**Background**

Small theatres, bands and hire firms need a par can spotlight that mixes its own colours. One lamp has to serve on the floor at one show and on a truss at the next. It is trade equipment for dry rooms, often in view of the audience, so it should keep the bright metal look of a classic par can. We expect to build 4,000 a year. It sells at a middle price, so cost matters, but not above reliability.

**Goals**

- Mix red, green, blue, white, amber and ultraviolet in a beam of 20 to 30 degrees, without coloured shadows. At least 80 W reaches the light source with every colour full.
- Stand on the floor or hang from a truss with no added stand and no tools for aiming.
- On the floor, aim anywhere from level to straight up with the leads plugged in, and stay upright on a 10 degree slope.
- Hold its aim against 3 N m when tightened by hand, and not collapse when the aim is released.
- Take a standard eight-sided PAR 64 gel frame, 254 mm across, and keep it in whichever way the lamp points. Its catch opens with less than 15 N and survives a 50 N shove.
- Let a technician change the fan, if there is one, with hand tools.

**Constraints**

- Length at most 350 mm over everything on the front and rear; mass at most 4.5 kg.
- Hangs from a truss clamp with one M10 bolt and bears five times its weight without lasting bend. A separate safety wire must attach to the body.
- Earthed mains, 100 to 240 V, with a fuse that can be changed from outside.
- DMX512 in and out on three-pin XLR panel connectors. The address is set and read on the lamp, which can also follow music.
- No finger may reach a part at mains voltage.

The designer's answer:

**What standing and hanging ask**

At the 4.5 kg limit, five times the weight is 4.5 × 9.81 × 5 = 220 N, all through one M10 hole. On the floor the same support must not tip at 10 degrees, and must not splay when the user loosens it to aim.

**Two brackets that are also the feet**

A single U bracket hangs well, but its 32 mm crossbar under a pivot 225 mm high tips at atan(16/225) = 4 degrees. A floor plate would cure that and be one more loose part. Two nested brackets do both jobs: they fold together for the truss and spread to 60 degrees as a stand. Their feet then touch 127 and 96 mm from the pivot, so the lamp tips at about 23 degrees if its centre of mass lies on the pivot.

Both are anodised 5052-H32 flat bar, 32 × 4 mm, cropped, pierced and bent. Folded, the crossbars lie 10 mm apart, enough for an M10 head and washer of 8.4 mm. The clamp bolt goes through the outer bar only. As a frame pinned at the pivots, that bar sees 0.176 × 220 N × 250 mm = 9.7 N m. Across the 10.5 mm hole its section modulus is 57 mm³, which gives 169 MPa, or 139 MPa at the lamp's own 3.7 kg. The bar typically yields at 193 MPa, but ASTM B209 guarantees only about 160 MPa.

**A pivot that drags with the knob open**

A ratchet would hold firmly but only in steps. Friction holds any angle, so each pivot is a stack of fibre washers and brackets on an M8 thread. One side has a hand knob, the other a bolt with a self-locking nut, and a 1,000 N disc spring sits under each.

The bolt side always drags. With a friction of 0.2, slip at the washer's mean radius of 8.1 mm and at the spring's 4.1 mm inner edge gives 0.2 × 1,000 × 12.2 mm = 2.4 N m. On a slippery floor, the 3.7 kg lamp spreads its legs with 15.6 N × 127 mm = 2.0 N m, too near 2.4 to trust to friction. So an M4 screw, tapped into each leg of the outer bracket, runs in a curved slot of the inner one and stops the legs at 60 degrees. At 14.8 mm from the pivot the two screws share 2,000/14.8 = 135 N. The slots are in the inner bar because the outer one carries the hanging lamp. A knob tightened to 2 N m clamps with about 1,250 N and adds about 3 N m.

**Twelve lenses, six colours under each**

Separate LEDs for each colour are cheaper, but each colour then comes from a different place and shadows get coloured edges. Instead, each of the twelve LEDs holds all six dies under one 25 degree lens. Three stand inside a ring of nine.

Like dies are wired in six strings of twelve. A string drops about 26 to 41 V, so one 48 V supply can feed six step-down regulators. Six strings averaging 34 V at 0.475 A take about 97 W.

**Moving 97 W out of a short can**

Without a fan, at 6 W/m²K and a 50 K rise, the sink needs 97/(6 × 50) = 0.32 m². The fins would be about 87 mm deep, and a 4 mm fin with 1.5 degrees of draft runs out at 76 mm. With a fan, 50 mm fins give about 0.185 m². At 25 W/m²K that is roughly 21 K above the air, an estimate to be tested.

The sink is die cast in A380, because its round fin pattern, bosses and posts come out of one tool. An 80 mm fan behind it draws air through 16 dome slots and past the supply. The air leaves round the sink's rim and through the lens plate.

The LED board has an aluminium core. At 0.3 W/mK, 1.6 mm of FR4 under the 50 mm² of an LED body would be about 107 K/W, far too much for 8 W. The parts list names the 5052 core; the order adds one copper layer on 0.1 mm of insulation at 2 W/mK, which is about 1 K/W.

**Two shells that part behind the pivot**

One long can would bury the electronics. A barrel carries the pivots, optics and gel frame, and a dome carries the panel and slides off the back. Both are polished 3003-H14, 1.2 mm thick. The dome overlaps the barrel by 22.5 mm with 0.6 mm of play all round.

The barrel is open at both ends and is spun as a cup whose base is cut out. The dome has a closed, much-pierced rear and widens steadily towards its mouth, so it is drawn in two draws and punched.

Behind the fan, a laser-cut galvanised carrier holds the bought supply and the driver board side by side. The fan stands on its corner, so its two screws lie in the gap between them.

**A gel frame that stays in upside down**

Three stamped DC01 holders and a sprung latch surround the frame. The frame is two 0.8 mm aluminium leaves, spot welded along the bottom edge, that pinch the gel. It weighs about 1.1 N. The latch spring's 69 N mm, at a 15.4 mm lever, resists 4.5 N. The hook overlaps the frame by 5.6 mm.

The tails of the holders and the latch base run inside the barrel and carry the heat sink as well, which saves separate brackets.

**Mains, data and the rear panel**

The supply comes in a perforated case. At 100 V it draws about 120 W/(100 V × 0.6) = 2.0 A, so the panel fuse is T3.15A. Two XLR connectors, four keys, the fuse and openings for a display and a microphone share the flat rear face. The display, four LED digits, and the microphone stand behind them on the control board. The mains gland has to sit on the curved bowl below. On the bare curve its nut would bear on its corners alone, with about 1 mm of air under its middle, and could work loose as the mains lead is tugged. The dome's tool therefore presses a flat seat there, 26 mm across on the inside.

**Order of assembly**

1. Set the bushes in the barrel; rivet on the holders, latch base and pivot mounts.
2. Screw the LED board to the sink over heat paste; add lenses, lens plate, and the carrier with fan, supply and driver.
3. Slide this unit in from behind and screw it to the holders' tabs through the lens plate's notches.
4. Equip the dome, connect earths and looms, push it on, and fit its three screws and the safety eye.
5. Add washers, brackets, stop screws, disc springs, bolt and knob, then slide in the gel frame.

**Check against the brief**

- Light: 97 W through 25 degree lenses, met by calculation with the aluminium-core board; colour mixing and temperature are to be tested.
- Floor and truss without an added stand: met. Aiming without tools: met for tilt; on a truss, turning the lamp sideways means loosening the clamp's own bolt, which may need a spanner. A fibre washer, to lie between bar and clamp, and a self-locking nut for that bolt would let the lamp turn by hand; they aren't in the parts list yet and must be added, and their drag is to be tested.
- 10 degree slope: met if the centre of mass lies near the pivot, about 23 degrees. At 10 degrees it may still lie 55 mm off the pivot; its true place must be worked out from the parts' masses.
- Level to straight up: missed as listed. The lamp turns that far, but pointing straight up its rear face is 51 mm above the floor, too low for straight XLR plugs. Two short leads with angled plugs must therefore be added to the parts. Reaching at most 45 mm behind the rear face, with the leads running sideways, the plugs would clear the floor by about 5 mm at the worst angle.
- Holding 3 N m: about 5.4 N m by calculation. Not collapsing: the stops keep the legs from splaying, and the bolt side's 2.4 N m holds the can's tilt while its centre of mass lies within 2,400/36.3 = 66 mm of the pivot. The friction is to be tested.
- Hanging load: met at the crossbar, 139 MPa at 3.7 kg against 160 MPa, which the order must name as the least yield. The thin barrel wall at the pivots is to be tested.
- Safety wire: an M6 eye through both shells; its drop strength is to be tested.
- Gel frame: 254 mm, held in any direction, met. The catch needs about 4 to 7 N at the tip of its tab, met; the 50 N shove is to be tested on the latch base.
- Fan change: met. The dome comes off, then the plugs of the LED and fan cables, an earth link, four carrier screws and two fan screws.
- Length: met, 314 mm from fuse cap to holder lip. Mass: met, 3.7 kg.
- Mains range and outside fuse: met by the parts chosen. Earthing: met as drawn, from the lead's earth core to lugs in dome, carrier and barrel; its continuity is to be tested. DMX, address and music: the connectors, keys, display and microphone are there; the boards' electronics are not in the parts list yet, so this is missed and holds up the release. They must be chosen, listed and costed, and then tested.
- Fingers: met for mains parts; the vents are 7.5 mm wide. The lens plate's four notches open about 14 × 20 mm, but lead only to the 48 V side. They would let through the 12.5 mm ball that IP20 asks of enclosures in general, but IEC 60598-1 tests an IP20 luminaire with the finger alone. That finger meets 48 V DC at most, under the 60 V allowed if the supply's output is SELV, which its data sheet must still confirm.
- Bright metal look: met. Cost: not costed; parts and tools must be priced for 4,000 a year before release.

Some weak spots stay open. The barrel's bead needs a split mandrel, and the sink needs a casting tool. Two earth screws are driven radially, which is awkward. The pivot washers have no pilot, and about a third of the fan's air runs back round the carrier. That warms the air that reaches the sink, so the LEDs' temperature must be worked out with it, or the carrier's rim sealed.

design.py (build123d, millimetres) builds the pieces and their assembly, and ends with product, the parts list, where each made piece names the folder of its shop programs. Its other words: bodies: what moves as one, the first standing still; joins: how the copies of a body hold; joints: a tree, each at 0 in the pose drawn; after: joints that move first; holds_by: the pair that keeps a setting, or hand, or load; lifted: off the floor for this move; stops: copies that meet at the end of a range; springs: their two ends; cables: drawn only; order: each copy with the way it comes from, and how far; show: about six seconds of the product at work; comes_out: pulls right out; yearly: how many are made in a year; spec: the ratings, loads, sizes and flows of such a product; aside: pushed off its place meanwhile. Part 1 of 2:

FILE: design.py
from math import acos, asin, atan2, cos, degrees, dist, hypot, radians, sin, sqrt, tan

from build123d import *


# Sizes of the can count from the pivot: z along the beam, y up, x toward the knob.
TILT = 13
PITCHES, M3_HOLE, M4_HOLE = {3: 0.5, 4: 0.7, 6: 1, 8: 1.25, 12: 1.5, 16: 1.5}, 3.2, 4.5

# The spun barrel and the drawn dome, outside sizes
WALL, CORNER = 1.2, 3
NOSE_R, WAIST_R, SKIRT_R, COLLAR_R, BAND_R, BOWL_R = 96, 97.5, 103, 104.8, 94, 91.5
MOUTH_Z, NOSE_Z, WAIST_Z, BEAD_Z, COLLAR_Z, BAND_Z, REAR_Z = 105, 17, -22, -46, -71.5, -108, -174
SKIRT_Z = -68.5  # the skirt runs on inside the collar, with 0.6 of play all round
RIM_D, BEAD_D, CURL, FLAT_R = 4.8, 6, 280, 41
VENTS, VENT_L, VENT_W, VENT_Z = 16, 22, 7.5, -91
DOME_SCREW_Z, DOME_SCREW_ANGLES = -55, (0, 120, 240)
GLAND_ANGLE, GLAND_HOLE, GLAND_H, GLAND_DEEP, LEAD_D = 38, 16.2, 15, 8, 6.5
GLAND_SEAT, SEAT_R = 1.6, 13.2  # a flat pressed into the bowl, wider than the gland nut's corners
BUSH_D, BUSH_H, BUSH_HOLE = {4: 9.5, 6: 12.7, 8: 15.9}, {4: 3.8, 6: 5.1, 8: 6.4}, {4: 6.7, 6: 8.7, 8: 11.1}  # standard serrated rivet bushes
COUNTERSINK = {4: 7.9, 6: 9.9, 8: 13}  # the bushes' flares lie flush in the skirt and in the mounts
SPACER_HOLE, FLARE, FLARE_T, BUSH_GRIP, SPRING_T = 5, 1.4, 0.5, WALL + 0.12, 0.5
BOND_ANGLE, BOND_Z, BOND_HOLE, BOND_L, BOND_GRIP = 225, -58, 6.6, 13, WALL + 0.2  # an M6 eye for the safety wire goes through both shells on the far side
DOME_EARTH_ANGLE, SKIRT_EARTH_ANGLE = 180, 90  # each shell has an earth screw of its own

# Rear face
XLR_AT, XLR_HOLE, XLR_SCREWS = ((-21.5, -12), (21.5, -12)), 24, ((-9.5, 12), (9.5, -12))  # D-size XLR cut-out, screws top left and bottom right from outside
XLR_PINS, XLR_FLANGE, XLR_T, XLR_DEEP, NUT_PLATE_T = ((-4, 0), (4, 0), (0, -4)), (26, 31, 3.5), 2, 24, 5
FUSE_AT, FUSE_HOLE, FUSE_FLAT, FUSE_H, FUSE_DEEP, BOOT_DEEP = (0, -31), 12.2, 5.2, 18, 34, 42  # a flat keeps the holder from turning
DISPLAY_Y, DISPLAY_L, DISPLAY_W, DISPLAY_R, WINDOW_T = 27, 40, 12, 3.5, 1
KEY_AT, KEY_HOLE, KEY_H, KEY_TRAVEL = [(x, 11) for x in (-18, -6, 6, 18)], 4.5, 13, 0.3
MIC_AT, MIC_HOLE = (0, 40), 2
CONTROL_POSTS = [(side * x, y) for side in (-1, 1) for x, y in ((35, 11), (28, 29))]
CONTROL_L, CONTROL_W, CONTROL_Y, SPACER_H, BOARD_T = 84, 44, 25, 10, 1.6

# Brackets and pivots
STRIP_W, STRIP_T, STRIP_R, LEG_END, LEG_END_R = 32, 4, 6, 18, 20
OUTER_LEG, INNER_LEG, OUTER_ANGLE = 258, 244, 33
CRANK, CRANK_START, CRANK_END = 5, 18, 38  # the legs step out from their eyes, gently enough to pass each other
PIVOT_HOLE, CLAMP_HOLE = 8.5, 10.5  # for M8, and for a truss clamp's M10 bolt, whose head and washer lie between the folded crossbars
CROWN_X, MOUNT_T, MOUNT_W, MOUNT_LEG, MOUNT_FOOT, MOUNT_ANGLE = 110, 2, 30, 12, 11, 13
NYLON_T, TIP_HOLE = 2.5, 10  # a nylon ring locks the bolt, whose tip runs on into a hole in the barrel
DISC_H = 1  # a disc spring, 1.25 high when free, drags with 2.4 N m on the bolt's side and holds the can's tilt while the knob is open
BOLT_D, BOLT_L, KNOB_L, WASHER_D, WASHER_T, WASHER_HOLE = 8, 30, 25, 16, 1.6, 8.4
FRICTION_D, FRICTION_T, KNOB_R, KNOB_NECK, KNOB_T, KNOB_LOBES = 24, 2, 25, 13, 12, 7
INNER_X = CROWN_X + FRICTION_T + STRIP_T
OUTER_X = INNER_X + FRICTION_T + STRIP_T
HEAD_X = OUTER_X + WASHER_T + DISC_H
PIVOT_HEIGHT = OUTER_LEG * cos(radians(OUTER_ANGLE)) + STRIP_W / 2 * sin(radians(OUTER_ANGLE))
INNER_ANGLE = degrees(acos(PIVOT_HEIGHT / hypot(INNER_LEG, STRIP_W / 2)) + atan2(STRIP_W / 2, INNER_LEG))
SPREAD, STOP_R = INNER_ANGLE + OUTER_ANGLE, 14.8  # screws in the outer bracket run in slots of the inner one, clear of the friction washers

# Gel frame, its holders and its latch
FRAME, FRAME_FLAT, FRAME_HOLE, FRAME_T, FRAME_PLAY, EDGE_PLAY = 254, 108, 188, 0.8, 0.8, 1
NAIL_X, NAIL_R = 35, 10  # a notch in the front leaf, to part the leaves for the gel
CLIP_T, HOLDER_W, FLANGE_Z, LIP_Z, LIP_L = 2, 38, 107, 117, 15
LEAD_IN, LEAD_ANGLE = 5.5, 30  # the lip's tip is flared, and leads the frame in
TAIL_W, TAB_Z, TAB_R, TAB_HOLE_R, TAB_HOLE = 18, 42, 79, 85, 5  # the tails carry the heat sink
RIVET_Z, RIVET_D, RIVET_HOLE, HOLDER_ANGLES = (55, 95), 4, 4.2, (90, 180, 270)
EAR_X, EAR_H, EAR_GAP, PIN_D, PIN_HOLE, PIN_BACK = 10.5, 11, 2, 3, 3.3, 7
LATCH_T, LATCH_R, LATCH_W, LATCH_EAR, HOOK_L, KNEE_Z, THUMB_L, THUMB_ANGLE, LATCH_OPEN = 1.5, 0.8, 22, (-5, 9), 8, -6.5, 14, 40, 60
RIB_X, RIB_W, RIB_R, RIB_ANGLE, RELIEF = (-11, 0, 11), 4, 103, 25, 2  # three ribs are lanced, not embossed
WIRE, COIL_R, COIL_PITCH, COIL_TURNS, LEG_ANGLES, PRELOAD = 1.2, 2.7, 1.3, 14, (20, 22), 50  # it holds four times the frame's weight
TAIL_R = sqrt((NOSE_R - WALL) ** 2 - (TAIL_W / 2) ** 2)
SHOULDER_R = TAIL_R + 3
WEB_R = FRAME / 2 + EDGE_PLAY
FRAME_Y = CLIP_T - sqrt(CLIP_T ** 2 - (CLIP_T - FRAME_PLAY) ** 2) - EDGE_PLAY  # it stands in the bend of the bottom holder, and leans on the ribs
FRAME_Z = LIP_Z - 2 * FRAME_T - FRAME_PLAY
PIN_Y, PIN_Z = WEB_R - EAR_H / 2, FLANGE_Z - PIN_BACK
LATCH_X = EAR_X + CLIP_T + LATCH_R
PIN_GRIP = 2 * (LATCH_X + LATCH_T) + 0.2
COIL_ANGLE = 360 * COIL_TURNS + 90 - sum(LEG_ANGLES)
COIL_L = COIL_PITCH * COIL_ANGLE / 360

# Light engine
SINK_R, SINK_T, FINS, FIN_STARTS, FIN_END, FIN_H, FIN_T, DRAFT, ROOT_R = 90, 4, 24, (17, 34), 88, 50, 4, 1.5, 0.8
SHORT_FIN_R, SHORT_FIN_L, SHORT_FIN_ANGLES = 69, 22, (7.5, 22.5, 67.5, 82.5)  # in each quarter, clear of the post
BOSS_D, BOSS_H, POST_D, POST_H, POST_R, POST_L, POST_DRAFT = 8, 10, 10, FIN_H + 2, 82, 25, 1  # the posts stand clear of supply and driver
LED_BOARD_R, PLUG_R, PLUG_ANGLE, LOOM_ANGLE = 78, 71.5, 70, 67.5  # the loom leaves the board's rim, and goes back through a notch of the sink
LED_RINGS = ((22, 3, 30), (60, 9, 10))  # radius, count, first angle
STANDOFF_RING, SCREW_RING, STANDOFF_L, STUD_L = (72, 3, 30), (34, 3, 90), 18, 8
LED_D, LED_H, LED_SPAN, LED_PITCH = 8, 2.5, 14, 1.2
LENS_D, LENS_FLANGE_D, LENS_FLANGE_T, LENS_FOOT_D, LENS_H = 29, 32, 1.5, 11, 15
HOLLOW_R, HOLLOW_H, EYE_H, BOWL_ARC = 4.2, 5.5, 4, 35
CUP_D, CUP_FOOT_D, CUP_T, WEB_Z = 35, 21, 1.2, 1
PLATE_R, PLATE_T, TAB_PLAY = 90, 1, 1
NOTCH_R, NOTCH_D, OUTLET_R, OUTLET_D = 88, 12, 82.5, 10  # the air leaves past the sink's rim and through the plate

# Carrier and what it carries
CARRIER_R, CARRIER_T, PASS_D = 100.5, WALL, {4: 16, 6: 20}  # notches pass the bushes; a third of the fan's air runs back round the rim
GRILLE_R, GRILLE_CELL, GRILLE_WEB = (15, 34), 8, 1.2  # a honeycomb keeps wires and fingers out of the fan
TIE_AT, TIE_SPAN, TIE_H, TIE_W, TIE_T = ((-68, -40), (-68, 40)), 8, 5, 2.5, 1  # one tie for the mains cores, one for the control loom
FAN, FAN_T, FAN_PITCH, FAN_HOLE, FAN_FLANGE = 80, 25, 71.5, 76, 4  # 80 mm fan
MODULE_L, MODULE_W, MODULE_PITCH, MODULE_Y = 101.6, 50.8, (95.25, 44.45), 50  # the driver has the 4 x 2 inch footprint
SUPPLY, SUPPLY_PITCH, SUPPLY_Y, SUPPLY_STUD = (103.4, 62, 40), (80, 38), -43, 4  # a 4 x 2 inch supply in its case
GROMMET_AT, GROMMET_HOLE, EARTH_AT, LUG_T, LUG_L = (68, 18), 19, (-70, -20), 0.7, 15
LED_Z = TAB_Z + BOARD_T
PLATE_Z = LED_Z + STANDOFF_L
FAN_Z = TAB_Z - SINK_T - POST_H - POST_L
CARRIER_Z = FAN_Z - CARRIER_T
MODULE_Z = CARRIER_Z - SPACER_H
CONTROL_Z = REAR_Z + WALL + SPACER_H

# Terminals and headers, each on its own board
TERMINAL_X, TERMINAL_H, SUPPLY_PLUG_H, HEADER_H, MAINS_PLUG_D = 46, 11, 28, 6, 37
DRIVER_SUPPLY, DRIVER_LEDS, DRIVER_FAN, DRIVER_CONTROL = (-45, -7), (-41, 10), (-33, -20), (35, -21)
CONTROL_DRIVER, CONTROL_DMX = (36.5, 1), ((-38, 8), (-38, -3))

FLIP = Rot(0, 180, 0)
TO_TOP = Rot(-90, 0, 0)
ON_BASE = (Align.CENTER, Align.CENTER, Align.MIN)
HANGING = (Align.CENTER, Align.CENTER, Align.MAX)


def ring(radius, count, start=0):
    return [(radius * cos(radians(start + 360 * k / count)), radius * sin(radians(start + 360 * k / count))) for k in range(count)]


def grid(length, width, y=0):
    return [(i * length / 2, y + j * width / 2) for i in (-1, 1) for j in (-1, 1)]


def on_wall(angle, radius, z):
    """A place on a round wall, turned by angle from the top, with z pointing out."""
    return Rot(0, 0, angle) * Pos(0, radius, z) * TO_TOP


def on_bowl(depth):
    """The gland's place in the dome, at a depth under the outside, with z pointing out."""
    c, s, wide, deep = cos(radians(GLAND_ANGLE)), sin(radians(GLAND_ANGLE)), BOWL_R - FLAT_R, BAND_Z - 2 - REAR_Z
    return Plane((0, -FLAT_R - wide * c, REAR_Z + deep * (1 - s)), (1, 0, 0), (0, -deep * c, -wide * s)).offset(-depth).location


STOP_AT = ring(STOP_R, 1, 270 + SPREAD / 2)[0]  # x and z in the outer bracket
LEDS = [at for leds in LED_RINGS for at in ring(*leds)]
LED_PLACES = [Pos(x, y) * Rot(0, 0, degrees(atan2(y, x)) + 90) for x, y in LEDS]
LED_BOARD_HOLES = ring(*STANDOFF_RING) + ring(*SCREW_RING)
TABS, POSTS = ring(TAB_HOLE_R, 4), ring(POST_R, 4, 45)
MODULE_POSTS, SUPPLY_POSTS = grid(*MODULE_PITCH, MODULE_Y), grid(*SUPPLY_PITCH, SUPPLY_Y)
XLR_HOLES = [(x - dx, y + dy) for x, y in XLR_AT for dx, dy in XLR_SCREWS]
VENT_ANGLES = [(k + 0.5) * 360 / VENTS for k in range(VENTS)]
HOLDER_RIVETS = [on_wall(angle, NOSE_R, z) for angle in (0, *HOLDER_ANGLES) for z in RIVET_Z]
MOUNT_RIVETS = [on_wall(side + turn, WAIST_R + MOUNT_T, 0) for side in (-90, 90) for turn in (-MOUNT_ANGLE, MOUNT_ANGLE)]
SKIRT_NUTS = [on_wall(angle, SKIRT_R, DOME_SCREW_Z) for angle in (*DOME_SCREW_ANGLES, SKIRT_EARTH_ANGLE)]
BOND_NUT, BOND_EYE, BOLT_TIP = on_wall(BOND_ANGLE, SKIRT_R, BOND_Z), on_wall(BOND_ANGLE, COLLAR_R, BOND_Z), on_wall(90, WAIST_R, 0)
DOME_SCREWS = [on_wall(angle, COLLAR_R, DOME_SCREW_Z) for angle in DOME_SCREW_ANGLES]
LED_PLUG = Rot(0, 0, PLUG_ANGLE) * Pos(PLUG_R, 0)
SHORT_FINS = [Rot(0, 0, 90 * k + angle) * Pos(SHORT_FIN_R, 0) for k in range(4) for angle in SHORT_FIN_ANGLES]
EARTHS = [on_wall(DOME_EARTH_ANGLE, BAND_R, VENT_Z), Pos(*EARTH_AT, FAN_Z), SKIRT_NUTS[-1]]
FAN_SCREWS = ring(FAN_PITCH / sqrt(2), 2)  # the fan stands on a corner, so that two of its screws lie between supply and driver
HONEYCOMB = [Vector(i + j / 2, j * sqrt(3) / 2) * (GRILLE_CELL + GRILLE_WEB) for i in range(-4, 5) for j in range(-4, 5)]
GRILLE = [at for at in HONEYCOMB if GRILLE_R[0] < at.length < GRILLE_R[1]]
TIE_HOLES = [(x + side * TIE_SPAN / 2, y) for x, y in TIE_AT for side in (-1, 1)]
REAR_HOLES = ((XLR_AT, XLR_HOLE), (XLR_HOLES, M3_HOLE), (KEY_AT, KEY_HOLE), ([MIC_AT], MIC_HOLE), (CONTROL_POSTS, SPACER_HOLE))
SIDE_HOLES = ((DOME_SCREWS, M4_HOLE), ([BOND_EYE], BOND_HOLE), (EARTHS[:1], BUSH_HOLE[4]), ([on_bowl(0)], GLAND_HOLE))


def bent(points, thick, radius):
    """The section of a bent strip whose middle runs through the points."""
    with BuildSketch() as section:
        with BuildLine():
            FilletPolyline(*points, radius=radius + thick / 2)
        trace(line_width=thick)
    return section.sketch


def shell(middle):
    """A shell of one wall about its middle line."""
    with BuildPart() as wall:
        with BuildSketch(Plane.XZ):
            trace(middle, WALL)
        revolve(axis=Axis.Z)
    return wall.part


def barrel_line():
    nose, waist, skirt, rim = NOSE_R - WALL / 2, WAIST_R - WALL / 2, SKIRT_R - WALL / 2, (RIM_D - WALL) / 2
    with BuildLine() as line:
        FilletPolyline((skirt, SKIRT_Z), (skirt, WAIST_Z - 2), (waist, WAIST_Z + 2), (waist, NOSE_Z - 1), (nose, NOSE_Z + 1),
                       (nose, MOUTH_Z - RIM_D - rim + WALL / 2), radius=CORNER)
        neck = JernArc((nose, MOUTH_Z - RIM_D - rim + WALL / 2), (0, 1), rim, -90)
        bead = JernArc(neck @ 1, neck % 1, rim, 180)  # a rolled bead, open to the inside, for the curled rim
        Line(bead @ 1, (NOSE_R - WALL, MOUTH_Z - WALL / 2))
    return line.wire()


def dome_line():
    bowl, band, collar, rear = BOWL_R - WALL / 2, BAND_R - WALL / 2, COLLAR_R - WALL / 2, REAR_Z + WALL / 2
    with BuildLine() as line:
        Line((0, rear), (FLAT_R, rear))
        EllipticalCenterArc((FLAT_R, BAND_Z - 2), bowl - FLAT_R, BAND_Z - 2 - rear, start_angle=270, arc_size=90)
        FilletPolyline((bowl, BAND_Z - 2), (bowl, BAND_Z - 0.5), (band, BAND_Z + 2.5), (band, COLLAR_Z - 1), (collar, COLLAR_Z), (collar, BEAD_Z), radius=CORNER)
        JernArc((collar, BEAD_Z), (0, 1), (BEAD_D - WALL) / 2, -CURL)
    return line.wire()


def make_barrel():
    with BuildPart() as barrel:
        add(shell(barrel_line()))
        with Locations(*HOLDER_RIVETS, *MOUNT_RIVETS):
            Cylinder(RIVET_HOLE / 2, 10, mode=Mode.SUBTRACT)
        with Locations(BOLT_TIP):
            Cylinder(TIP_HOLE / 2, 10, mode=Mode.SUBTRACT)
        for places, size in ((SKIRT_NUTS, 4), ([BOND_NUT], 6)):
            with Locations(*places):
                CounterSinkHole(BUSH_HOLE[size] / 2, COUNTERSINK[size] / 2, 2 * WALL, 90)
    return barrel.part


def fuse_cut_out():
    with BuildSketch() as cut_out:
        Circle(FUSE_HOLE / 2)
        split(bisect_by=Plane.ZX.offset(FUSE_FLAT), keep=Keep.BOTTOM)
    return cut_out.sketch


def pierced(middle):
    """The dome's wall about a middle line, with all its openings."""
    with BuildPart() as dome:
        add(shell(middle))
        with Locations(on_bowl(GLAND_SEAT)):
            Cylinder(SEAT_R, WALL, align=HANGING)
            Cylinder(SEAT_R - WALL, 5, align=ON_BASE, mode=Mode.SUBTRACT)
        with BuildSketch(*[on_wall(angle, BAND_R, VENT_Z) for angle in VENT_ANGLES]):
            SlotOverall(VENT_L, VENT_W, rotation=90)
        extrude(amount=3, both=True, mode=Mode.SUBTRACT)
        for places, hole in SIDE_HOLES:
            with Locations(*places):
                Cylinder(hole / 2, 6, mode=Mode.SUBTRACT)
        with BuildSketch(Plane.XY.offset(REAR_Z)):
            with Locations((0, DISPLAY_Y)):
                RectangleRounded(DISPLAY_L, DISPLAY_W, DISPLAY_R)
            with Locations(FUSE_AT):
                add(fuse_cut_out())
            for places, hole in REAR_HOLES:
                with Locations(*places):
                    Circle(hole / 2)
        extrude(amount=WALL, mode=Mode.SUBTRACT)
    return dome.part


def make_dome():
    return pierced(dome_line())


def bracket_line(half, leg):
    eye, out = half - STRIP_T / 2, half - STRIP_T / 2 + CRANK
    side = [(out, STRIP_T / 2 - leg), (out, -CRANK_END), (eye, -CRANK_START), (eye, LEG_END)]
    return [(-x, y) for x, y in side[::-1]] + side


def make_bracket(half, leg):
    with BuildPart() as bracket:
        with BuildSketch(Plane.YZ):
            add(bent(bracket_line(half, leg), STRIP_T, STRIP_R))
        extrude(amount=STRIP_W / 2, both=True)
        with BuildSketch(Plane.XZ):
            with Locations((0, LEG_END - LEG_END_R)):
                Circle(LEG_END_R)
            Rectangle(2 * LEG_END_R, leg, align=(Align.CENTER, Align.MAX))
            Circle(PIVOT_HOLE / 2, mode=Mode.SUBTRACT)
        extrude(amount=half + CRANK, both=True, mode=Mode.INTERSECT)
        Hole(CLAMP_HOLE / 2)
    return bracket.part


def make_outer_bracket():
    with BuildPart() as bracket:
        add(make_bracket(OUTER_X, OUTER_LEG))
        with BuildSketch(Plane.XZ):
            with Locations(STOP_AT):
                Circle(4 / 2)  # tapped M4 for the stop screws
        extrude(amount=OUTER_X + CRANK, both=True, mode=Mode.SUBTRACT)
    return bracket.part


def stop_slot():
    """A slot about the pivot. Its ends stop the screws with the legs spread and with the legs folded."""
    half, inside, outside = SPREAD / 2 - degrees((M4_HOLE - 4) / 2 / STOP_R), STOP_R - M4_HOLE / 2, STOP_R + M4_HOLE / 2
    with BuildSketch() as slot:
        with BuildLine():
            lower = JernArc(ring(outside, 1, 270 - half)[0], ring(1, 1, -half)[0], outside, 2 * half)
            end = JernArc(lower @ 1, lower % 1, M4_HOLE / 2, 180)
            upper = JernArc(end @ 1, end % 1, inside, -2 * half)
            JernArc(upper @ 1, upper % 1, M4_HOLE / 2, 180)
        make_face()
    return slot.sketch


def make_inner_bracket():
    with BuildPart() as bracket:
        add(make_bracket(INNER_X, INNER_LEG))
        with BuildSketch(Plane.XZ):
            add(stop_slot())
        extrude(amount=INNER_X + CRANK, both=True, mode=Mode.SUBTRACT)
    return bracket.part


def mount_line():
    c, s, r = cos(radians(MOUNT_ANGLE)), sin(radians(MOUNT_ANGLE)), WAIST_R + MOUNT_T / 2
    half = [(r * c - MOUNT_FOOT * s, r * s + MOUNT_FOOT * c), ((r - MOUNT_LEG * s) / c, MOUNT_LEG), (CROWN_X - MOUNT_T / 2, MOUNT_LEG)]
    return [(x, -y) for x, y in half] + half[::-1]


def make_pivot_mount():
    with BuildPart() as mount:
        with BuildSketch():
            add(bent(mount_line(), MOUNT_T, MOUNT_T))
        extrude(amount=MOUNT_W / 2, both=True)
        tips = [edge for edge in mount.edges() if abs(edge.center().Y) > mount_line()[-1][1] - 0.1 and edge.length < 2 * MOUNT_T]
        fillet(tips, MOUNT_W / 2 - 1)
        with Locations(*MOUNT_RIVETS[:2]):
            Cylinder(RIVET_HOLE / 2, 10, mode=Mode.SUBTRACT)
        with Locations(on_wall(-90, CROWN_X, 0)):
            CounterSinkHole(BUSH_HOLE[8] / 2, COUNTERSINK[8] / 2, MOUNT_T, 90)
    return mount.part

def holder_line():
    tab, tail, flange, web, lip = TAB_Z + CLIP_T / 2, TAIL_R - CLIP_T / 2, FLANGE_Z + CLIP_T / 2, WEB_R + CLIP_T / 2, LIP_Z + CLIP_T / 2
    return [(TAB_R, tab), (tail, tab), (tail, flange), (web, flange), (web, lip), (WEB_R - LIP_L + LEAD_IN, lip), (WEB_R - LIP_L, lip + LEAD_IN * tan(radians(LEAD_ANGLE)))]


def tailed(line, top):
    """A strip along the line: a narrow tail that is riveted inside the barrel, and a wide flange out to top."""
    with BuildPart() as strip:
        with BuildSketch(Plane.YZ):
            add(bent(line, CLIP_T, CLIP_T))
        extrude(amount=HOLDER_W / 2, both=True)
        with BuildSketch() as outline:
            with Locations((0, TAB_R)):
                Rectangle(TAIL_W, top - TAB_R, align=(Align.CENTER, Align.MIN))
            with Locations((0, SHOULDER_R)):
                Rectangle(HOLDER_W, top - SHOULDER_R, align=(Align.CENTER, Align.MIN))
            fillet(outline.vertices(), 1)
            with Locations((0, TAB_HOLE_R)):
                Circle(TAB_HOLE / 2, mode=Mode.SUBTRACT)
        extrude(amount=LIP_Z + LIP_L, mode=Mode.INTERSECT)
        with Locations(*HOLDER_RIVETS[:2]):
            Cylinder(RIVET_HOLE / 2, 10, mode=Mode.SUBTRACT)
    return strip.part


def rib_line():
    """A rib rises from the flange to the gel frame's back, and guides it."""
    flange, lean = FLANGE_Z + CLIP_T / 2, radians(RIB_ANGLE)
    rise = FRAME_Z - flange - CLIP_T / 2 * cos(lean)
    return [(SHOULDER_R, flange), (RIB_R, flange), (RIB_R + rise / tan(lean), flange + rise)]


def make_frame_holder():
    with BuildPart() as holder:
        add(tailed(holder_line(), WEB_R + 5))
        fillet(holder.edges().filter_by(lambda edge: abs(edge.length - CLIP_T) < 0.01).group_by(Axis.Z)[-1], 1)
        with Locations(*[(x, RIB_R - RELIEF, FLANGE_Z) for x in RIB_X]):
            Box(RIB_W + 2 * RELIEF, dist(*rib_line()[1:]) + 2 * RELIEF, CLIP_T, align=(Align.CENTER, Align.MIN, Align.MIN), mode=Mode.SUBTRACT)
        with BuildSketch(*[Plane.YZ.offset(x) for x in RIB_X]):
            add(bent(rib_line(), CLIP_T, CLIP_T))
        extrude(amount=RIB_W / 2, both=True)
    return holder.part

def base_ear():
    """The ear about the pin, forward to the right. The open latch lands on its slope."""
    top, lean = EAR_H / 2, radians(LATCH_OPEN)
    upper, lower = -top * (1 - cos(lean)) / sin(lean), -top * (1 + cos(lean)) / sin(lean)
    with BuildSketch() as ear:
        with BuildLine():
            FilletPolyline((PIN_BACK + CLIP_T, top), (upper, top), (lower, -top), (PIN_BACK + CLIP_T, -top), radius=(7, 2))
            Line((PIN_BACK + CLIP_T, -top), (PIN_BACK + CLIP_T, top))
        make_face()
        Circle(PIN_HOLE / 2, mode=Mode.SUBTRACT)
    return ear.sketch


def make_latch_base():
    ear, flange, shoulder = EAR_X + CLIP_T / 2, FLANGE_Z + CLIP_T / 2, WEB_R - EAR_H - EAR_GAP
    with BuildPart() as base:
        with BuildSketch(Plane.XZ.offset(-PIN_Y)):
            add(bent([(-ear, PIN_Z - EAR_H), (-ear, flange), (ear, flange), (ear, PIN_Z - EAR_H)], CLIP_T, CLIP_T))
        extrude(amount=EAR_H / 2, both=True)
        with BuildSketch(Plane.ZY.shift_origin((0, PIN_Y, PIN_Z))):
            add(base_ear())
        extrude(amount=HOLDER_W, both=True, mode=Mode.INTERSECT)
        add(tailed(holder_line()[:4], shoulder))
        with Locations((0, shoulder + EAR_GAP / 2, flange)):
            Box(2 * (EAR_X - 2 * CLIP_T), EAR_GAP, CLIP_T)
    return base.part


def latch_line():
    plate, hook = (EAR_H + LATCH_T) / 2, LIP_Z - PIN_Z + LATCH_T / 2
    thumb = (KNEE_Z - THUMB_L * cos(radians(THUMB_ANGLE)), plate + THUMB_L * sin(radians(THUMB_ANGLE)))
    return [thumb, (KNEE_Z, plate), (hook, plate), (hook, plate - HOOK_L)]


def make_latch():
    ear, plate = LATCH_X + LATCH_T / 2, (EAR_H + LATCH_T) / 2
    with BuildPart() as latch:
        with BuildSketch(Plane.XY.offset(LATCH_EAR[0])):
            add(bent([(-ear, -EAR_H / 2), (-ear, plate), (ear, plate), (ear, -EAR_H / 2)], LATCH_T, LATCH_R))
        extrude(amount=LATCH_EAR[1] - LATCH_EAR[0])
        fillet(latch.edges().filter_by(Axis.X).group_by(Axis.Y)[0], 3)
        with BuildPart() as strip:
            with BuildSketch(Plane.ZY):
                add(bent(latch_line(), LATCH_T, LATCH_R))
            extrude(amount=LATCH_W / 2, both=True)
            fillet(strip.edges().filter_by(lambda edge: abs(edge.length - LATCH_T) < 0.01), 3)
        with Locations(Rot(0, 90, 0)):
            Hole(PIN_HOLE / 2)
    return latch.part


def spring_legs():
    """Root and tip of the leg on the base's flange, and of the leg under the latch."""
    (s0, c0), (s1, c1) = [(sin(radians(angle)), cos(radians(angle))) for angle in LEG_ANGLES]
    low, high = Vector(COIL_L / 2, COIL_R * s0, COIL_R * c0), Vector(-COIL_L / 2, COIL_R * c1, COIL_R * s1)
    return [(low, low + Vector(0, -c0, s0) * (PIN_BACK - (COIL_R + WIRE / 2) * c0) / s0),
            (high, high + Vector(0, s1, -c1) * (EAR_H / 2 - (COIL_R + WIRE / 2) * c1) / s1)]


def make_latch_spring():
    with BuildPart() as spring:
        with BuildSketch(Plane.YZ):  # the coils are drawn as a plain ring
            Circle(COIL_R + WIRE / 2 + 0.02)
            Circle(COIL_R - WIRE / 2 - 0.02, mode=Mode.SUBTRACT)
        extrude(amount=(COIL_L + COIL_PITCH) / 2, both=True)
        for root, tip in spring_legs():
            with BuildSketch(Plane(root, z_dir=tip - root)):
                Circle(WIRE / 2)
            extrude(amount=(tip - root).length)
    return spring.part


def frame_leaf(*notches):
    with BuildPart() as leaf:
        with BuildSketch() as outline:
            Rectangle(FRAME, FRAME)
            chamfer(outline.vertices(), (FRAME - FRAME_FLAT) / 2)
            for x in notches:
                with Locations((x, FRAME / 2)):
                    Circle(NAIL_R, mode=Mode.SUBTRACT)
            fillet(outline.vertices(), 3)
            Circle(FRAME_HOLE / 2, mode=Mode.SUBTRACT)
        extrude(amount=FRAME_T)
    return leaf.part


def make_gel_frame():
    return frame_leaf()


def make_gel_leaf():
    return frame_leaf(NAIL_X)


def sink_casting():
    with BuildPart() as sink:
        with BuildSketch():
            Circle(SINK_R)
        extrude(amount=-SINK_T, taper=3 * DRAFT)
        with BuildSketch(Plane.XY.offset(-SINK_T)):
            for k, start in enumerate(FIN_STARTS):
                with PolarLocations((start + FIN_END) / 2, FINS // 2, k * 360 / FINS):
                    SlotOverall(FIN_END - start, FIN_T)
            with Locations(*SHORT_FINS):
                SlotOverall(SHORT_FIN_L, FIN_T)
        extrude(amount=-FIN_H, taper=DRAFT)
        for places, across, high, draft in ((TABS + LED_BOARD_HOLES, BOSS_D, BOSS_H, DRAFT), (POSTS, POST_D, POST_H, POST_DRAFT)):
            with BuildSketch(Plane.XY.offset(-SINK_T)):
                with Locations(*places):
                    Circle(across / 2)
            extrude(amount=-high, taper=draft)
        back = sink.faces().filter_by(Plane.XY).group_by(Axis.Z)[-2][0]
        fillet(back.edges() - back.outer_wire().edges(), ROOT_R)
        with BuildSketch():
            with PolarLocations(NOTCH_R, FINS, 180 / FINS):
                Circle(NOTCH_D / 2)
        extrude(amount=-SINK_T, taper=-3 * DRAFT, mode=Mode.SUBTRACT)
    return sink.part


SINK_THREADS = [(Pos(*at), 3, STUD_L) for at in LED_BOARD_HOLES] + [(Pos(*at), 4, STUD_L) for at in TABS] + \
               [(Pos(*at, -SINK_T - POST_H) * FLIP, 4, STUD_L + 2) for at in POSTS]  # place, size, depth


def make_heat_sink():
    with BuildPart() as sink:
        add(sink_casting())
        for place, size, depth in SINK_THREADS:
            with Locations(place):
                Cylinder(size / 2, depth, align=HANGING, mode=Mode.SUBTRACT)
    return sink.part


def drilled_disc(radius, thick, *holes):
    """A flat disc with holes, each given as (places, diameter)."""
    with BuildPart() as disc:
        with BuildSketch():
            Circle(radius)
            for places, hole in holes:
                with Locations(*places):
                    Circle(hole / 2, mode=Mode.SUBTRACT)
        extrude(amount=thick)
    return disc.part


def make_led_board():  # one copper layer on an aluminium core, laid on the sink in heat paste
    return drilled_disc(LED_BOARD_R, BOARD_T, (LED_BOARD_HOLES, M3_HOLE))


def make_lens_plate():  # four notches pass the holders' tabs, and leave the sink's screws open
    outlets = [at for at in ring(OUTLET_R, FINS, 180 / FINS) if min(dist(at, tab) for tab in TABS) > TAIL_W]
    with BuildPart() as plate:
        add(drilled_disc(PLATE_R, PLATE_T, (LEDS, LENS_D + 1), (ring(*STANDOFF_RING), M3_HOLE), (outlets, OUTLET_D)))
        with BuildSketch():
            with PolarLocations(PLATE_R, len(TABS)):
                RectangleRounded(2 * (PLATE_R - TAB_R + TAB_PLAY), TAIL_W + 2 * TAB_PLAY, 2)
        extrude(amount=PLATE_T, mode=Mode.SUBTRACT)
    return plate.part


def make_carrier():
    *bushes, eye_bush = [(place.position.X, place.position.Y) for place in (*SKIRT_NUTS, BOND_NUT)]
    with BuildPart() as carrier:
        add(drilled_disc(CARRIER_R, CARRIER_T, (FAN_SCREWS + POSTS, M4_HOLE), (MODULE_POSTS, SPACER_HOLE), (SUPPLY_POSTS + TIE_HOLES, M3_HOLE),
                         ([GROMMET_AT], GROMMET_HOLE), ([EARTH_AT], BUSH_HOLE[4]), (bushes, PASS_D[4]), ([eye_bush], PASS_D[6])))
        with BuildSketch():
            with Locations(*GRILLE):
                RegularPolygon(GRILLE_CELL / 2, 6, major_radius=False, rotation=30)
        extrude(amount=CARRIER_T, mode=Mode.SUBTRACT)
    return carrier.part


def board(length, width, holes):
    with BuildPart() as plate:
        with BuildSketch():
            RectangleRounded(length, width, 2)
            with Locations(*holes):
                Circle(M3_HOLE / 2, mode=Mode.SUBTRACT)
        extrude(amount=BOARD_T)
    return plate.part


def make_driver_board():
    return board(MODULE_L + 2, MODULE_W + 2, grid(*MODULE_PITCH))


def make_control_board():
    return board(CONTROL_L, CONTROL_W, [(x, y - CONTROL_Y) for x, y in CONTROL_POSTS])


def make_display_window():
    with BuildPart() as window:
        with BuildSketch():
            RectangleRounded(DISPLAY_L + 6, DISPLAY_W + 6, 3)
        extrude(amount=WINDOW_T)
    return window.part


# Bought parts


def turned(*steps, bore=0, sides=None):
    """A stack of (across, from z, to z); the first is a hexagon if sides is 6."""
    with BuildPart() as part:
        for k, (across, start, end) in enumerate(steps):
            with BuildSketch(Plane.XY.offset(start)):
                RegularPolygon(across / 2, sides, major_radius=False) if sides and k == 0 else Circle(across / 2)
            extrude(amount=end - start)
        if bore:
            Hole(bore / 2)
    return part.part


def make_screw(size, length, head, high):
    with BuildPart() as screw:
        Cylinder(head / 2, high, align=ON_BASE)
        fillet(screw.edges().sort_by(Axis.Z)[-1], high / 2)
        Cylinder(size / 2, length, align=HANGING)
        with Locations((0, 0, high)):
            Box(head / 2, size / 5, high, mode=Mode.SUBTRACT)
            Box(size / 5, head / 2, high, mode=Mode.SUBTRACT)
    return screw.part


def make_locked_screw(size, length, head, high, washer):  # its spring washer is captive
    with BuildPart() as screw:
        Cylinder(washer / 2, SPRING_T, align=ON_BASE)
        with Locations((0, 0, SPRING_T)):
            add(make_screw(size, length, head, high))
    return screw.part


def make_rivet(size, head, grip):
    with BuildPart() as rivet:
        with BuildSketch(Plane.XZ):
            with BuildLine():
                TangentArc((0, 0.4 * size), (head / 2, 0), tangent=(1, 0))
                Polyline((head / 2, 0), (size / 2, 0), (size / 2, -grip), (0.75 * size, -grip), (0.6 * size, -grip - 1.2), (0, -grip - 1.2), (0, 0.4 * size))
            make_face()
        revolve(axis=Axis.Z)
    return rivet.part


def make_standoff(size, flats, length, stud=STUD_L):
    with BuildPart() as standoff:
        add(turned((flats, 0, length), (size, -stud, 0), sides=6))
        with Locations((0, 0, length)):
            Cylinder(size / 2, STUD_L, align=HANGING, mode=Mode.SUBTRACT)
    return standoff.part


def make_bush(size, across, high, hole, grip):  # a rivet bush or spacer: its collar is flared over the sheet at z = 0
    return turned((across, -grip - high, -grip), (hole - 0.1, -grip, 0), (hole + FLARE, 0, FLARE_T), bore=size)


def make_flush_bush(size, grip, locking=False):  # its collar is flared into a countersink
    neck, rim, end = BUSH_HOLE[size] / 2 - 0.05, COUNTERSINK[size] / 2 - 0.1, -grip - BUSH_H[size]
    with BuildPart() as bush:
        with Locations((0, 0, -0.1)):
            Cone(neck, rim, rim - neck, align=HANGING)
        add(turned((BUSH_D[size], end, -grip), (2 * neck, -grip, -0.1), *[(12, end - NYLON_T, end)] * locking))
        Hole(size / 2)
    return bush.part


def make_safety_eye():
    with BuildPart() as eye:
        add(turned((17, 0, 6), (6, -BOND_L, 0)))
        with Locations(Pos(0, 0, 17) * Rot(0, 90, 0)):
            Torus(11, 3)
    return eye.part


def make_cable_tie():  # its band goes through two holes and round the wires; its head is left off
    with BuildPart() as tie:
        with BuildSketch(Plane.XZ):
            with Locations((0, (TIE_H - CARRIER_T) / 2)):
                RectangleRounded(TIE_SPAN + TIE_T, TIE_H + CARRIER_T + 2 * TIE_T, 1.5 * TIE_T)
                Rectangle(TIE_SPAN - TIE_T, TIE_H + CARRIER_T, mode=Mode.SUBTRACT)
        extrude(amount=TIE_W / 2, both=True)
    return tie.part


def make_grommet():
    return turned((GROMMET_HOLE + 4, -2, 0), (GROMMET_HOLE, 0, CARRIER_T), (GROMMET_HOLE + 4, CARRIER_T, CARRIER_T + 2), bore=14)


def make_earth_lug():
    with BuildPart() as lug:
        Cylinder(4, LUG_T, align=ON_BASE)
        Box(LUG_L, 4, LUG_T, align=(Align.MIN, Align.CENTER, Align.MIN))
        Hole(4.3 / 2)
    return lug.part


def make_knob():
    with BuildPart() as knob:
        with BuildSketch(Plane.XY.offset(KNOB_NECK)) as star:
            Circle(KNOB_R)
            with PolarLocations(KNOB_R + 4, KNOB_LOBES):
                Circle(8, mode=Mode.SUBTRACT)
            fillet(star.vertices(), 3)
        extrude(amount=KNOB_T)
        fillet(knob.edges().group_by(Axis.Z)[-1], 2)
        add(turned((WASHER_D + 2, 0, KNOB_NECK), (BOLT_D, -KNOB_L, 0)))
    return knob.part


def make_led():  # six dies under one dome, six leads a side
    with BuildPart() as led:
        with Locations((0, 0, LED_H)):
            Sphere(3, arc_size1=0, align=ON_BASE)
        Cylinder(LED_D / 2, LED_H, align=ON_BASE)
        with GridLocations(0, LED_PITCH, 1, 6):
            Box(LED_SPAN, 0.6, 0.3, align=ON_BASE)
    return led.part


def make_key_switch():
    with BuildPart() as switch:
        Box(6, 6, 3.5, align=ON_BASE)
        with Locations((0, 0, 2 - KEY_TRAVEL)):
            Cylinder(1.8, 3, align=ON_BASE, mode=Mode.SUBTRACT)
    return switch.part


def make_display():  # four LED digits
    with BuildPart() as display:
        Box(30, 14, 7.2, align=ON_BASE)
    return display.part


def make_fan():  # it blows toward its struts at z = 0
    with BuildPart() as fan:
        with BuildSketch(Plane.XY, Plane.XY.offset(FAN_T - FAN_FLANGE)):
            RectangleRounded(FAN, FAN, 4)
            with GridLocations(FAN_PITCH, FAN_PITCH, 2, 2):
                Circle(M4_HOLE / 2, mode=Mode.SUBTRACT)
        extrude(amount=FAN_FLANGE)
        Cylinder(FAN / 2 - 0.5, FAN_T, align=ON_BASE)
        Hole(FAN_HOLE / 2)
        Cylinder(16, FAN_T - 1, align=ON_BASE)
        with PolarLocations(0, 2, angular_range=180):
            Box(FAN - 2, 3, 2, align=ON_BASE)
        with PolarLocations(25, 7), Locations(Pos(0, 0, 13) * Rot(40, 0, 0)):
            Box(22, 18, 1)
    return fan.part


def make_power_supply():  # its case is perforated, and a shrouded plug stands in a recess at each end
    with BuildPart() as supply:
        Box(*SUPPLY, align=ON_BASE)
        with GridLocations(2 * TERMINAL_X, 0, 2, 1), Locations((0, 0, SUPPLY_PLUG_H - TERMINAL_H)):
            Box(12, 24, SUPPLY[2], align=ON_BASE, mode=Mode.SUBTRACT)
            Box(9, 16, TERMINAL_H, align=ON_BASE)
        with GridLocations(*SUPPLY_PITCH, 2, 2):
            Cylinder(3 / 2, SUPPLY_STUD + 1, align=ON_BASE, mode=Mode.SUBTRACT)
    return supply.part


def make_lens():  # light enters the hollow and is turned forward by the bowl's wall, in a beam of 25 degrees
    r, foot, flange, seat = LENS_D / 2, LENS_FOOT_D / 2, LENS_FLANGE_D / 2, -LENS_FLANGE_T
    with BuildPart() as lens:
        with BuildSketch(Plane.XZ):
            with BuildLine():
                Polyline((0, EYE_H - LENS_H), (0, 0), (flange, 0), (flange, seat), (r, seat))
                RadiusArc((r, seat), (foot, -LENS_H), BOWL_ARC)
                hollow = Polyline((foot, -LENS_H), (HOLLOW_R, -LENS_H), (HOLLOW_R - 0.4, HOLLOW_H - LENS_H))
                TangentArc((0, EYE_H - LENS_H), hollow @ 1, tangent=(1, 0))
            make_face()
        revolve(axis=Axis.Z)
    return lens.part


def make_lens_holder():  # its web centres on the LED, its foot sticks to the board, and the plate lies on its lens
    r, foot, seat, top = CUP_D / 2, CUP_FOOT_D / 2, STANDOFF_L - LENS_FLANGE_T, STANDOFF_L - 0.2
    recess, bore, eye = LENS_FLANGE_D / 2, LENS_D / 2 + 0.3, LED_D / 2 + 0.15
    with BuildPart() as cup:
        with BuildSketch(Plane.XZ):
            Polygon((foot - CUP_T, 0), (foot, 0), (r, seat - 0.5), (r, top), (recess, top), (recess, seat), (bore, seat), (bore - 0.1, seat - 3),
                    (foot - 0.4, WEB_Z + CUP_T), (eye, WEB_Z + CUP_T), (eye, WEB_Z), (foot - CUP_T, WEB_Z), align=None)
        revolve(axis=Axis.Z)
    return cup.part


def make_xlr(male):  # three-pin XLR in a D-size shell
    with BuildPart() as socket:
        with BuildSketch():
            RectangleRounded(*XLR_FLANGE)
            with Locations(*XLR_SCREWS):
                Circle(M3_HOLE / 2, mode=Mode.SUBTRACT)
        extrude(amount=XLR_T)
        Cylinder(XLR_HOLE / 2 - 0.2, XLR_DEEP - 5, align=HANGING)
        with BuildSketch(Plane.XY.offset(XLR_T)):
            Circle(9.6)
            if not male:
                Circle(7.85, mode=Mode.SUBTRACT)
        extrude(amount=-17, mode=Mode.SUBTRACT)
        with Locations(*[(x, y, XLR_T - 3 * male) for x, y in XLR_PINS]):
            Cylinder(1.2, 15, align=HANGING, mode=Mode.ADD if male else Mode.SUBTRACT)
        with Locations(*[(x, y, 5 - XLR_DEEP) for x, y in XLR_PINS]):
            Cylinder(1.2, 5, align=HANGING)
    return socket.part


def make_nut_plate():
    with BuildPart() as plate:
        with BuildSketch():
            RectangleRounded(*XLR_FLANGE)
            Circle(XLR_HOLE / 2, mode=Mode.SUBTRACT)
            with Locations(*XLR_SCREWS):
                Circle(3 / 2, mode=Mode.SUBTRACT)
        extrude(amount=NUT_PLATE_T)
    return plate.part


def make_cap(across, high, *steps, bore=0):
    """A round-ended head on a threaded body: the gland and the fuse holder."""
    with BuildPart() as cap:
        Cylinder(across / 2, high, align=ON_BASE)
        fillet(cap.edges().sort_by(Axis.Z)[-1], (across - 10) / 2)
        add(turned(*steps))
        if bore:
            Hole(bore / 2)
    return cap.part

def make_fuse_holder():
    with BuildPart() as holder:
        add(make_cap(13.5, FUSE_H, (12, -10, 0), (10, -28, -10), (3, -FUSE_DEEP, -28)))
        with Locations((0, FUSE_FLAT - 0.1, 0)):
            Box(FUSE_HOLE, 2, FUSE_DEEP, align=(Align.CENTER, Align.MIN, Align.MAX), mode=Mode.SUBTRACT)
    return holder.part


def make_fuse_boot():  # it is stretched over the holder's body, and covers both tags
    with BuildPart() as boot:
        add(turned((12, -18, -12), (16.5, -BOOT_DEEP, -18), bore=9.6))
        with Locations((0, 0, -19)):
            Cylinder(7.25, BOOT_DEEP, align=HANGING, mode=Mode.SUBTRACT)
    return boot.part


def make_mains_plug():  # CEE 7/7
    with BuildPart() as plug:
        Cylinder(MAINS_PLUG_D / 2, 18, align=ON_BASE)
        Cone(5, 14, 32, align=HANGING)
        with Locations((-9.5, 0, 18), (9.5, 0, 18)):
            Cylinder(2.4, 19, align=ON_BASE)
    return plug.part


PIVOT = Pos(0, 0, PIVOT_HEIGHT)
CAN = PIVOT * Rot(0, -TILT, 0) * Plane.YZ.location
NEAR, FAR = CAN * Rot(0, -90, 0), CAN * Rot(0, 90, 0)
LATCH = CAN * Pos(0, PIN_Y, PIN_Z)
GLAND = CAN * on_bowl(GLAND_SEAT)
BUSH_TOPS = [CAN * place * FLIP * Pos(0, 0, BUSH_GRIP + BUSH_H[4]) for place in EARTHS]
LUGS = [*BUSH_TOPS, BUSH_TOPS[0] * Pos(0, 0, LUG_T) * Rot(0, 0, 180)]  # the mains lead's earth has a lug of its own in the dome
EARTH_SEATS = [lug * Pos(0, 0, LUG_T) for lug in (LUGS[3], *LUGS[1:3])]
PLUG = Plane((-360, 0, MAINS_PLUG_D / 2), (0, 1, 0), (-1, 0, 0)).location


def forward(at, z):
    return CAN * Pos(*at, z)


def backward(at, z):
    return CAN * Pos(*at, z) * FLIP


if __name__ == "__main__":
    mount, holder, lens, lens_holder, led = make_pivot_mount(), make_frame_holder(), make_lens(), make_lens_holder(), make_led()

    short_rivet, long_rivet = make_rivet(RIVET_D, 9, NOSE_R - TAIL_R + CLIP_T), make_rivet(RIVET_D, 9, MOUNT_T + WALL + 0.05)
    m3_screw, m3_long, m4_screw = make_locked_screw(3, 6, 5.6, 2.4, 6), make_locked_screw(3, 8, 5.6, 2.4, 6), make_locked_screw(4, 8, 8, 3.1, 8)
    earth_screw, earth_lug, toothed_washer = make_screw(4, 6, 8, 3.1), make_earth_lug(), turned((8, 0, SPRING_T), bore=4.3)
    fan_screw, fan_nut, nut_plate = make_screw(4, 12, 8, 3.1), turned((7, 0, 3.2), (6.6, 3.2, 5), bore=4, sides=6), make_nut_plate()
    disc_spring = turned((WASHER_D, 0, DISC_H), bore=8.2)  # drawn as a flat ring at its fitted height
    stop_screw = make_locked_screw(4, 10, 8, 3.1, 8)
    friction_washer, washer = turned((FRICTION_D, 0, FRICTION_T), bore=WASHER_HOLE), turned((WASHER_D, 0, WASHER_T), bore=WASHER_HOLE)
    bush, spacer = make_bush(4, BUSH_D[4], BUSH_H[4], BUSH_HOLE[4], BUSH_GRIP), make_bush(3, 7, SPACER_H, SPACER_HOLE, WALL)
    lens_standoff, carrier_standoff, supply_standoff = make_standoff(3, 5.5, STANDOFF_L), make_standoff(4, 7, POST_L), make_standoff(3, 5.5, SPACER_H, SUPPLY_STUD)
    key_switch, key, skirt_nut, cable_tie = make_key_switch(), turned((3.5, 2, KEY_H)), make_flush_bush(4, BUSH_GRIP), make_cable_tie()
    assembly = Compound(children=[
        PIVOT * Rot(0, -INNER_ANGLE, 0) * make_inner_bracket(),  # Inner bracket-1
        PIVOT * Rot(0, OUTER_ANGLE, 0) * make_outer_bracket(),  # Outer bracket-1
        *[PIVOT * Rot(0, OUTER_ANGLE, 0) * Pos(STOP_AT[0], side * OUTER_X, STOP_AT[1]) * Rot(-90 * side, 0, 0) * stop_screw for side in (-1, 1)],  # Stop screw
        *[side * Pos(0, 0, x) * friction_washer for x in (CROWN_X, INNER_X) for side in (NEAR, FAR)],  # Friction washer
        *[side * Pos(0, 0, OUTER_X) * washer for side in (NEAR, FAR)],  # Pivot washer
        *[side * Pos(0, 0, OUTER_X + WASHER_T) * disc_spring for side in (NEAR, FAR)],  # Disc spring
        NEAR * Pos(0, 0, HEAD_X) * turned((13, 0, 5.3), (BOLT_D, -BOLT_L, 0), sides=6),  # Pivot bolt-1
        FAR * Pos(0, 0, HEAD_X) * make_knob(),  # Knob-1
        *[CAN * Rot(0, 0, angle) * mount for angle in (180, 0)],  # Pivot mount
        NEAR * Pos(0, 0, CROWN_X) * make_flush_bush(BOLT_D, MOUNT_T, locking=True),  # Pivot lock nut-1
        FAR * Pos(0, 0, CROWN_X) * make_flush_bush(BOLT_D, MOUNT_T),  # Pivot nut-1
        *[CAN * place * long_rivet for place in MOUNT_RIVETS],  # Mount rivet
        CAN * make_barrel(),  # Barrel-1
        CAN * make_dome(),  # Dome-1
        *[CAN * place * skirt_nut for place in SKIRT_NUTS],  # Skirt nut
        *[CAN * place * m4_screw for place in DOME_SCREWS],  # Dome screw
        CAN * BOND_NUT * make_flush_bush(6, BOND_GRIP),  # Eye nut-1
        CAN * BOND_EYE * make_safety_eye(),  # Safety eye-1
        *[CAN * Rot(0, 0, angle) * holder for angle in HOLDER_ANGLES],  # Frame holder
        *[CAN * place * short_rivet for place in HOLDER_RIVETS],  # Holder rivet
        CAN * make_latch_base(),  # Latch base-1
        LATCH * make_latch(),  # Latch-1
        LATCH * make_latch_spring(),  # Latch spring-1
        LATCH * Rot(0, -90, 0) * Pos(0, 0, PIN_GRIP / 2) * make_rivet(PIN_D, 5.2, PIN_GRIP),  # Latch pin-1
        forward((0, FRAME_Y), FRAME_Z) * make_gel_frame(),  # Gel frame-1
        forward((0, FRAME_Y), FRAME_Z + FRAME_T) * make_gel_leaf(),  # Gel leaf-1
        forward((0, 0), TAB_Z) * make_heat_sink(),  # Heat sink-1
        *[forward(at, TAB_Z + CLIP_T) * m4_screw for at in TABS],  # Sink screw
        forward((0, 0), TAB_Z) * make_led_board(),  # LED board-1
        *[forward((0, 0), LED_Z) * place * led for place in LED_PLACES],  # LED
        *[forward(at, LED_Z) * m3_long for at in ring(*SCREW_RING)],  # LED board screw
        *[forward(at, LED_Z) * lens_standoff for at in ring(*STANDOFF_RING)],  # Lens standoff
        *[forward(at, LED_Z) * lens_holder for at in LEDS],  # Lens holder
        *[forward(at, PLATE_Z) * lens for at in LEDS],  # Lens
        forward((0, 0), PLATE_Z) * make_lens_plate(),  # Lens plate-1
        *[forward(at, PLATE_Z + PLATE_T) * m3_screw for at in ring(*STANDOFF_RING)],  # Lens plate screw
        *[backward(at, FAN_Z + POST_L) * carrier_standoff for at in POSTS],  # Carrier standoff
        forward((0, 0), CARRIER_Z) * make_carrier(),  # Carrier-1
        *[backward(at, CARRIER_Z) * m4_screw for at in POSTS],  # Carrier screw
        backward((0, 0), FAN_Z + FAN_T) * Rot(0, 0, 45) * make_fan(),  # Fan-1
        *[forward(at, FAN_Z + FAN_FLANGE) * Rot(0, 0, 30) * fan_nut for at in FAN_SCREWS],  # Fan nut
        *[backward(at, CARRIER_Z) * fan_screw for at in FAN_SCREWS],  # Fan screw
        forward(GROMMET_AT, CARRIER_Z) * make_grommet(),  # Grommet-1
        *[backward(at, CARRIER_Z) * cable_tie for at in TIE_AT],  # Cable tie
        *[CAN * place * bush for place in EARTHS[:2]],  # Earth nut
        *[place * earth_lug for place in LUGS],  # Earth lug
        *[seat * toothed_washer for seat in EARTH_SEATS],  # Toothed washer
        *[seat * Pos(0, 0, SPRING_T) * earth_screw for seat in EARTH_SEATS],  # Earth screw
        *[forward(at, FAN_Z) * spacer for at in MODULE_POSTS],  # Carrier spacer
        backward((0, SUPPLY_Y), MODULE_Z) * make_power_supply(),  # Power supply-1
        *[forward(at, MODULE_Z) * supply_standoff for at in SUPPLY_POSTS],  # Supply standoff
        *[forward(at, FAN_Z) * m3_long for at in SUPPLY_POSTS],  # Supply screw
        backward((0, MODULE_Y), MODULE_Z) * make_driver_board(),  # Driver board-1
        *[backward(at, MODULE_Z - BOARD_T) * m3_screw for at in MODULE_POSTS],  # Module screw
        *[backward(at, REAR_Z) * spacer for at in CONTROL_POSTS],  # Control spacer
        forward((0, DISPLAY_Y), REAR_Z + WALL) * make_display_window(),  # Display window-1
        forward((0, CONTROL_Y), CONTROL_Z) * make_control_board(),  # Control board-1
        *[backward(at, CONTROL_Z) * key_switch for at in KEY_AT],  # Key switch
        backward((0, DISPLAY_Y), CONTROL_Z) * make_display(),  # Display-1
        backward(MIC_AT, CONTROL_Z) * turned((9.7, 0, 4.5)),  # Microphone-1
        *[backward(at, CONTROL_Z) * key for at in KEY_AT],  # Key
        *[forward(at, CONTROL_Z + BOARD_T) * m3_screw for at in CONTROL_POSTS],  # Control screw
        backward(XLR_AT[0], REAR_Z) * make_xlr(True),  # DMX input-1
        backward(XLR_AT[1], REAR_Z) * make_xlr(False),  # DMX output-1
        *[backward(at, REAR_Z + WALL + NUT_PLATE_T) * nut_plate for at in XLR_AT],  # Nut plate
        *[backward(at, REAR_Z - XLR_T) * m3_long for at in XLR_HOLES],  # Socket screw
        backward(FUSE_AT, REAR_Z) * make_fuse_holder(),  # Fuse holder-1
        backward(FUSE_AT, REAR_Z) * make_fuse_boot(),  # Fuse boot-1
        forward(FUSE_AT, REAR_Z + WALL) * turned((17, 0, 5), bore=12, sides=6),  # Lock nut-1
        GLAND * make_cap(19, GLAND_H, (16, -GLAND_DEEP, 0), bore=LEAD_D),  # Cable gland-1
        CAN * on_bowl(GLAND_SEAT + WALL) * FLIP * turned((22, 0, 5), bore=16, sides=6),  # Gland nut-1
        PLUG * make_mains_plug(),  # Mains plug-1
    ])


def spot(x, y, z, place=CAN):
    return list((place * Pos(x, y, z)).position)


def way(x, y, z, place=CAN):
    return list((place * Pos(x, y, z)).position - place.position)


def copies(name, last, first=1):
    return [f"{name}-{k}" for k in range(first, last + 1)]


def put(names, toward=None, travel=30):
    return {"put": [names] if isinstance(names, str) else names, **({"from": toward, "travel": travel} if toward else {})}


def radial(name, places, sense=1):
    return [put(f"{name}-{k}", way(0, 0, sense, CAN * place), 12) for k, place in enumerate(places, 1)]


def earthed(k, *more):
    return [put(name, way(0, 0, 1, LUGS[k - 1]), 10) for name in (f"Earth lug-{k}", *more, f"Toothed washer-{k}", f"Earth screw-{k}")]


def built(group, steps, toward, travel):
    return [{"group": group, "steps": steps}, put(f"@{group}", toward, travel)]


def used(steps):
    return [name for step in steps for name in step.get("put") or used(step["steps"]) if name[0] != "@"]


def made(name, material, finish, **more):
    return {name: {"folder": name.lower().replace(" ", "_"), "material": material, "finish": finish, **more}}


def bought(name, sold_as, finish=None, material=None, grams=None, **more):
    return {name: {"bought": sold_as, **{k: v for k, v in dict(finish=finish, material=material, grams=grams, **more).items() if v}}}
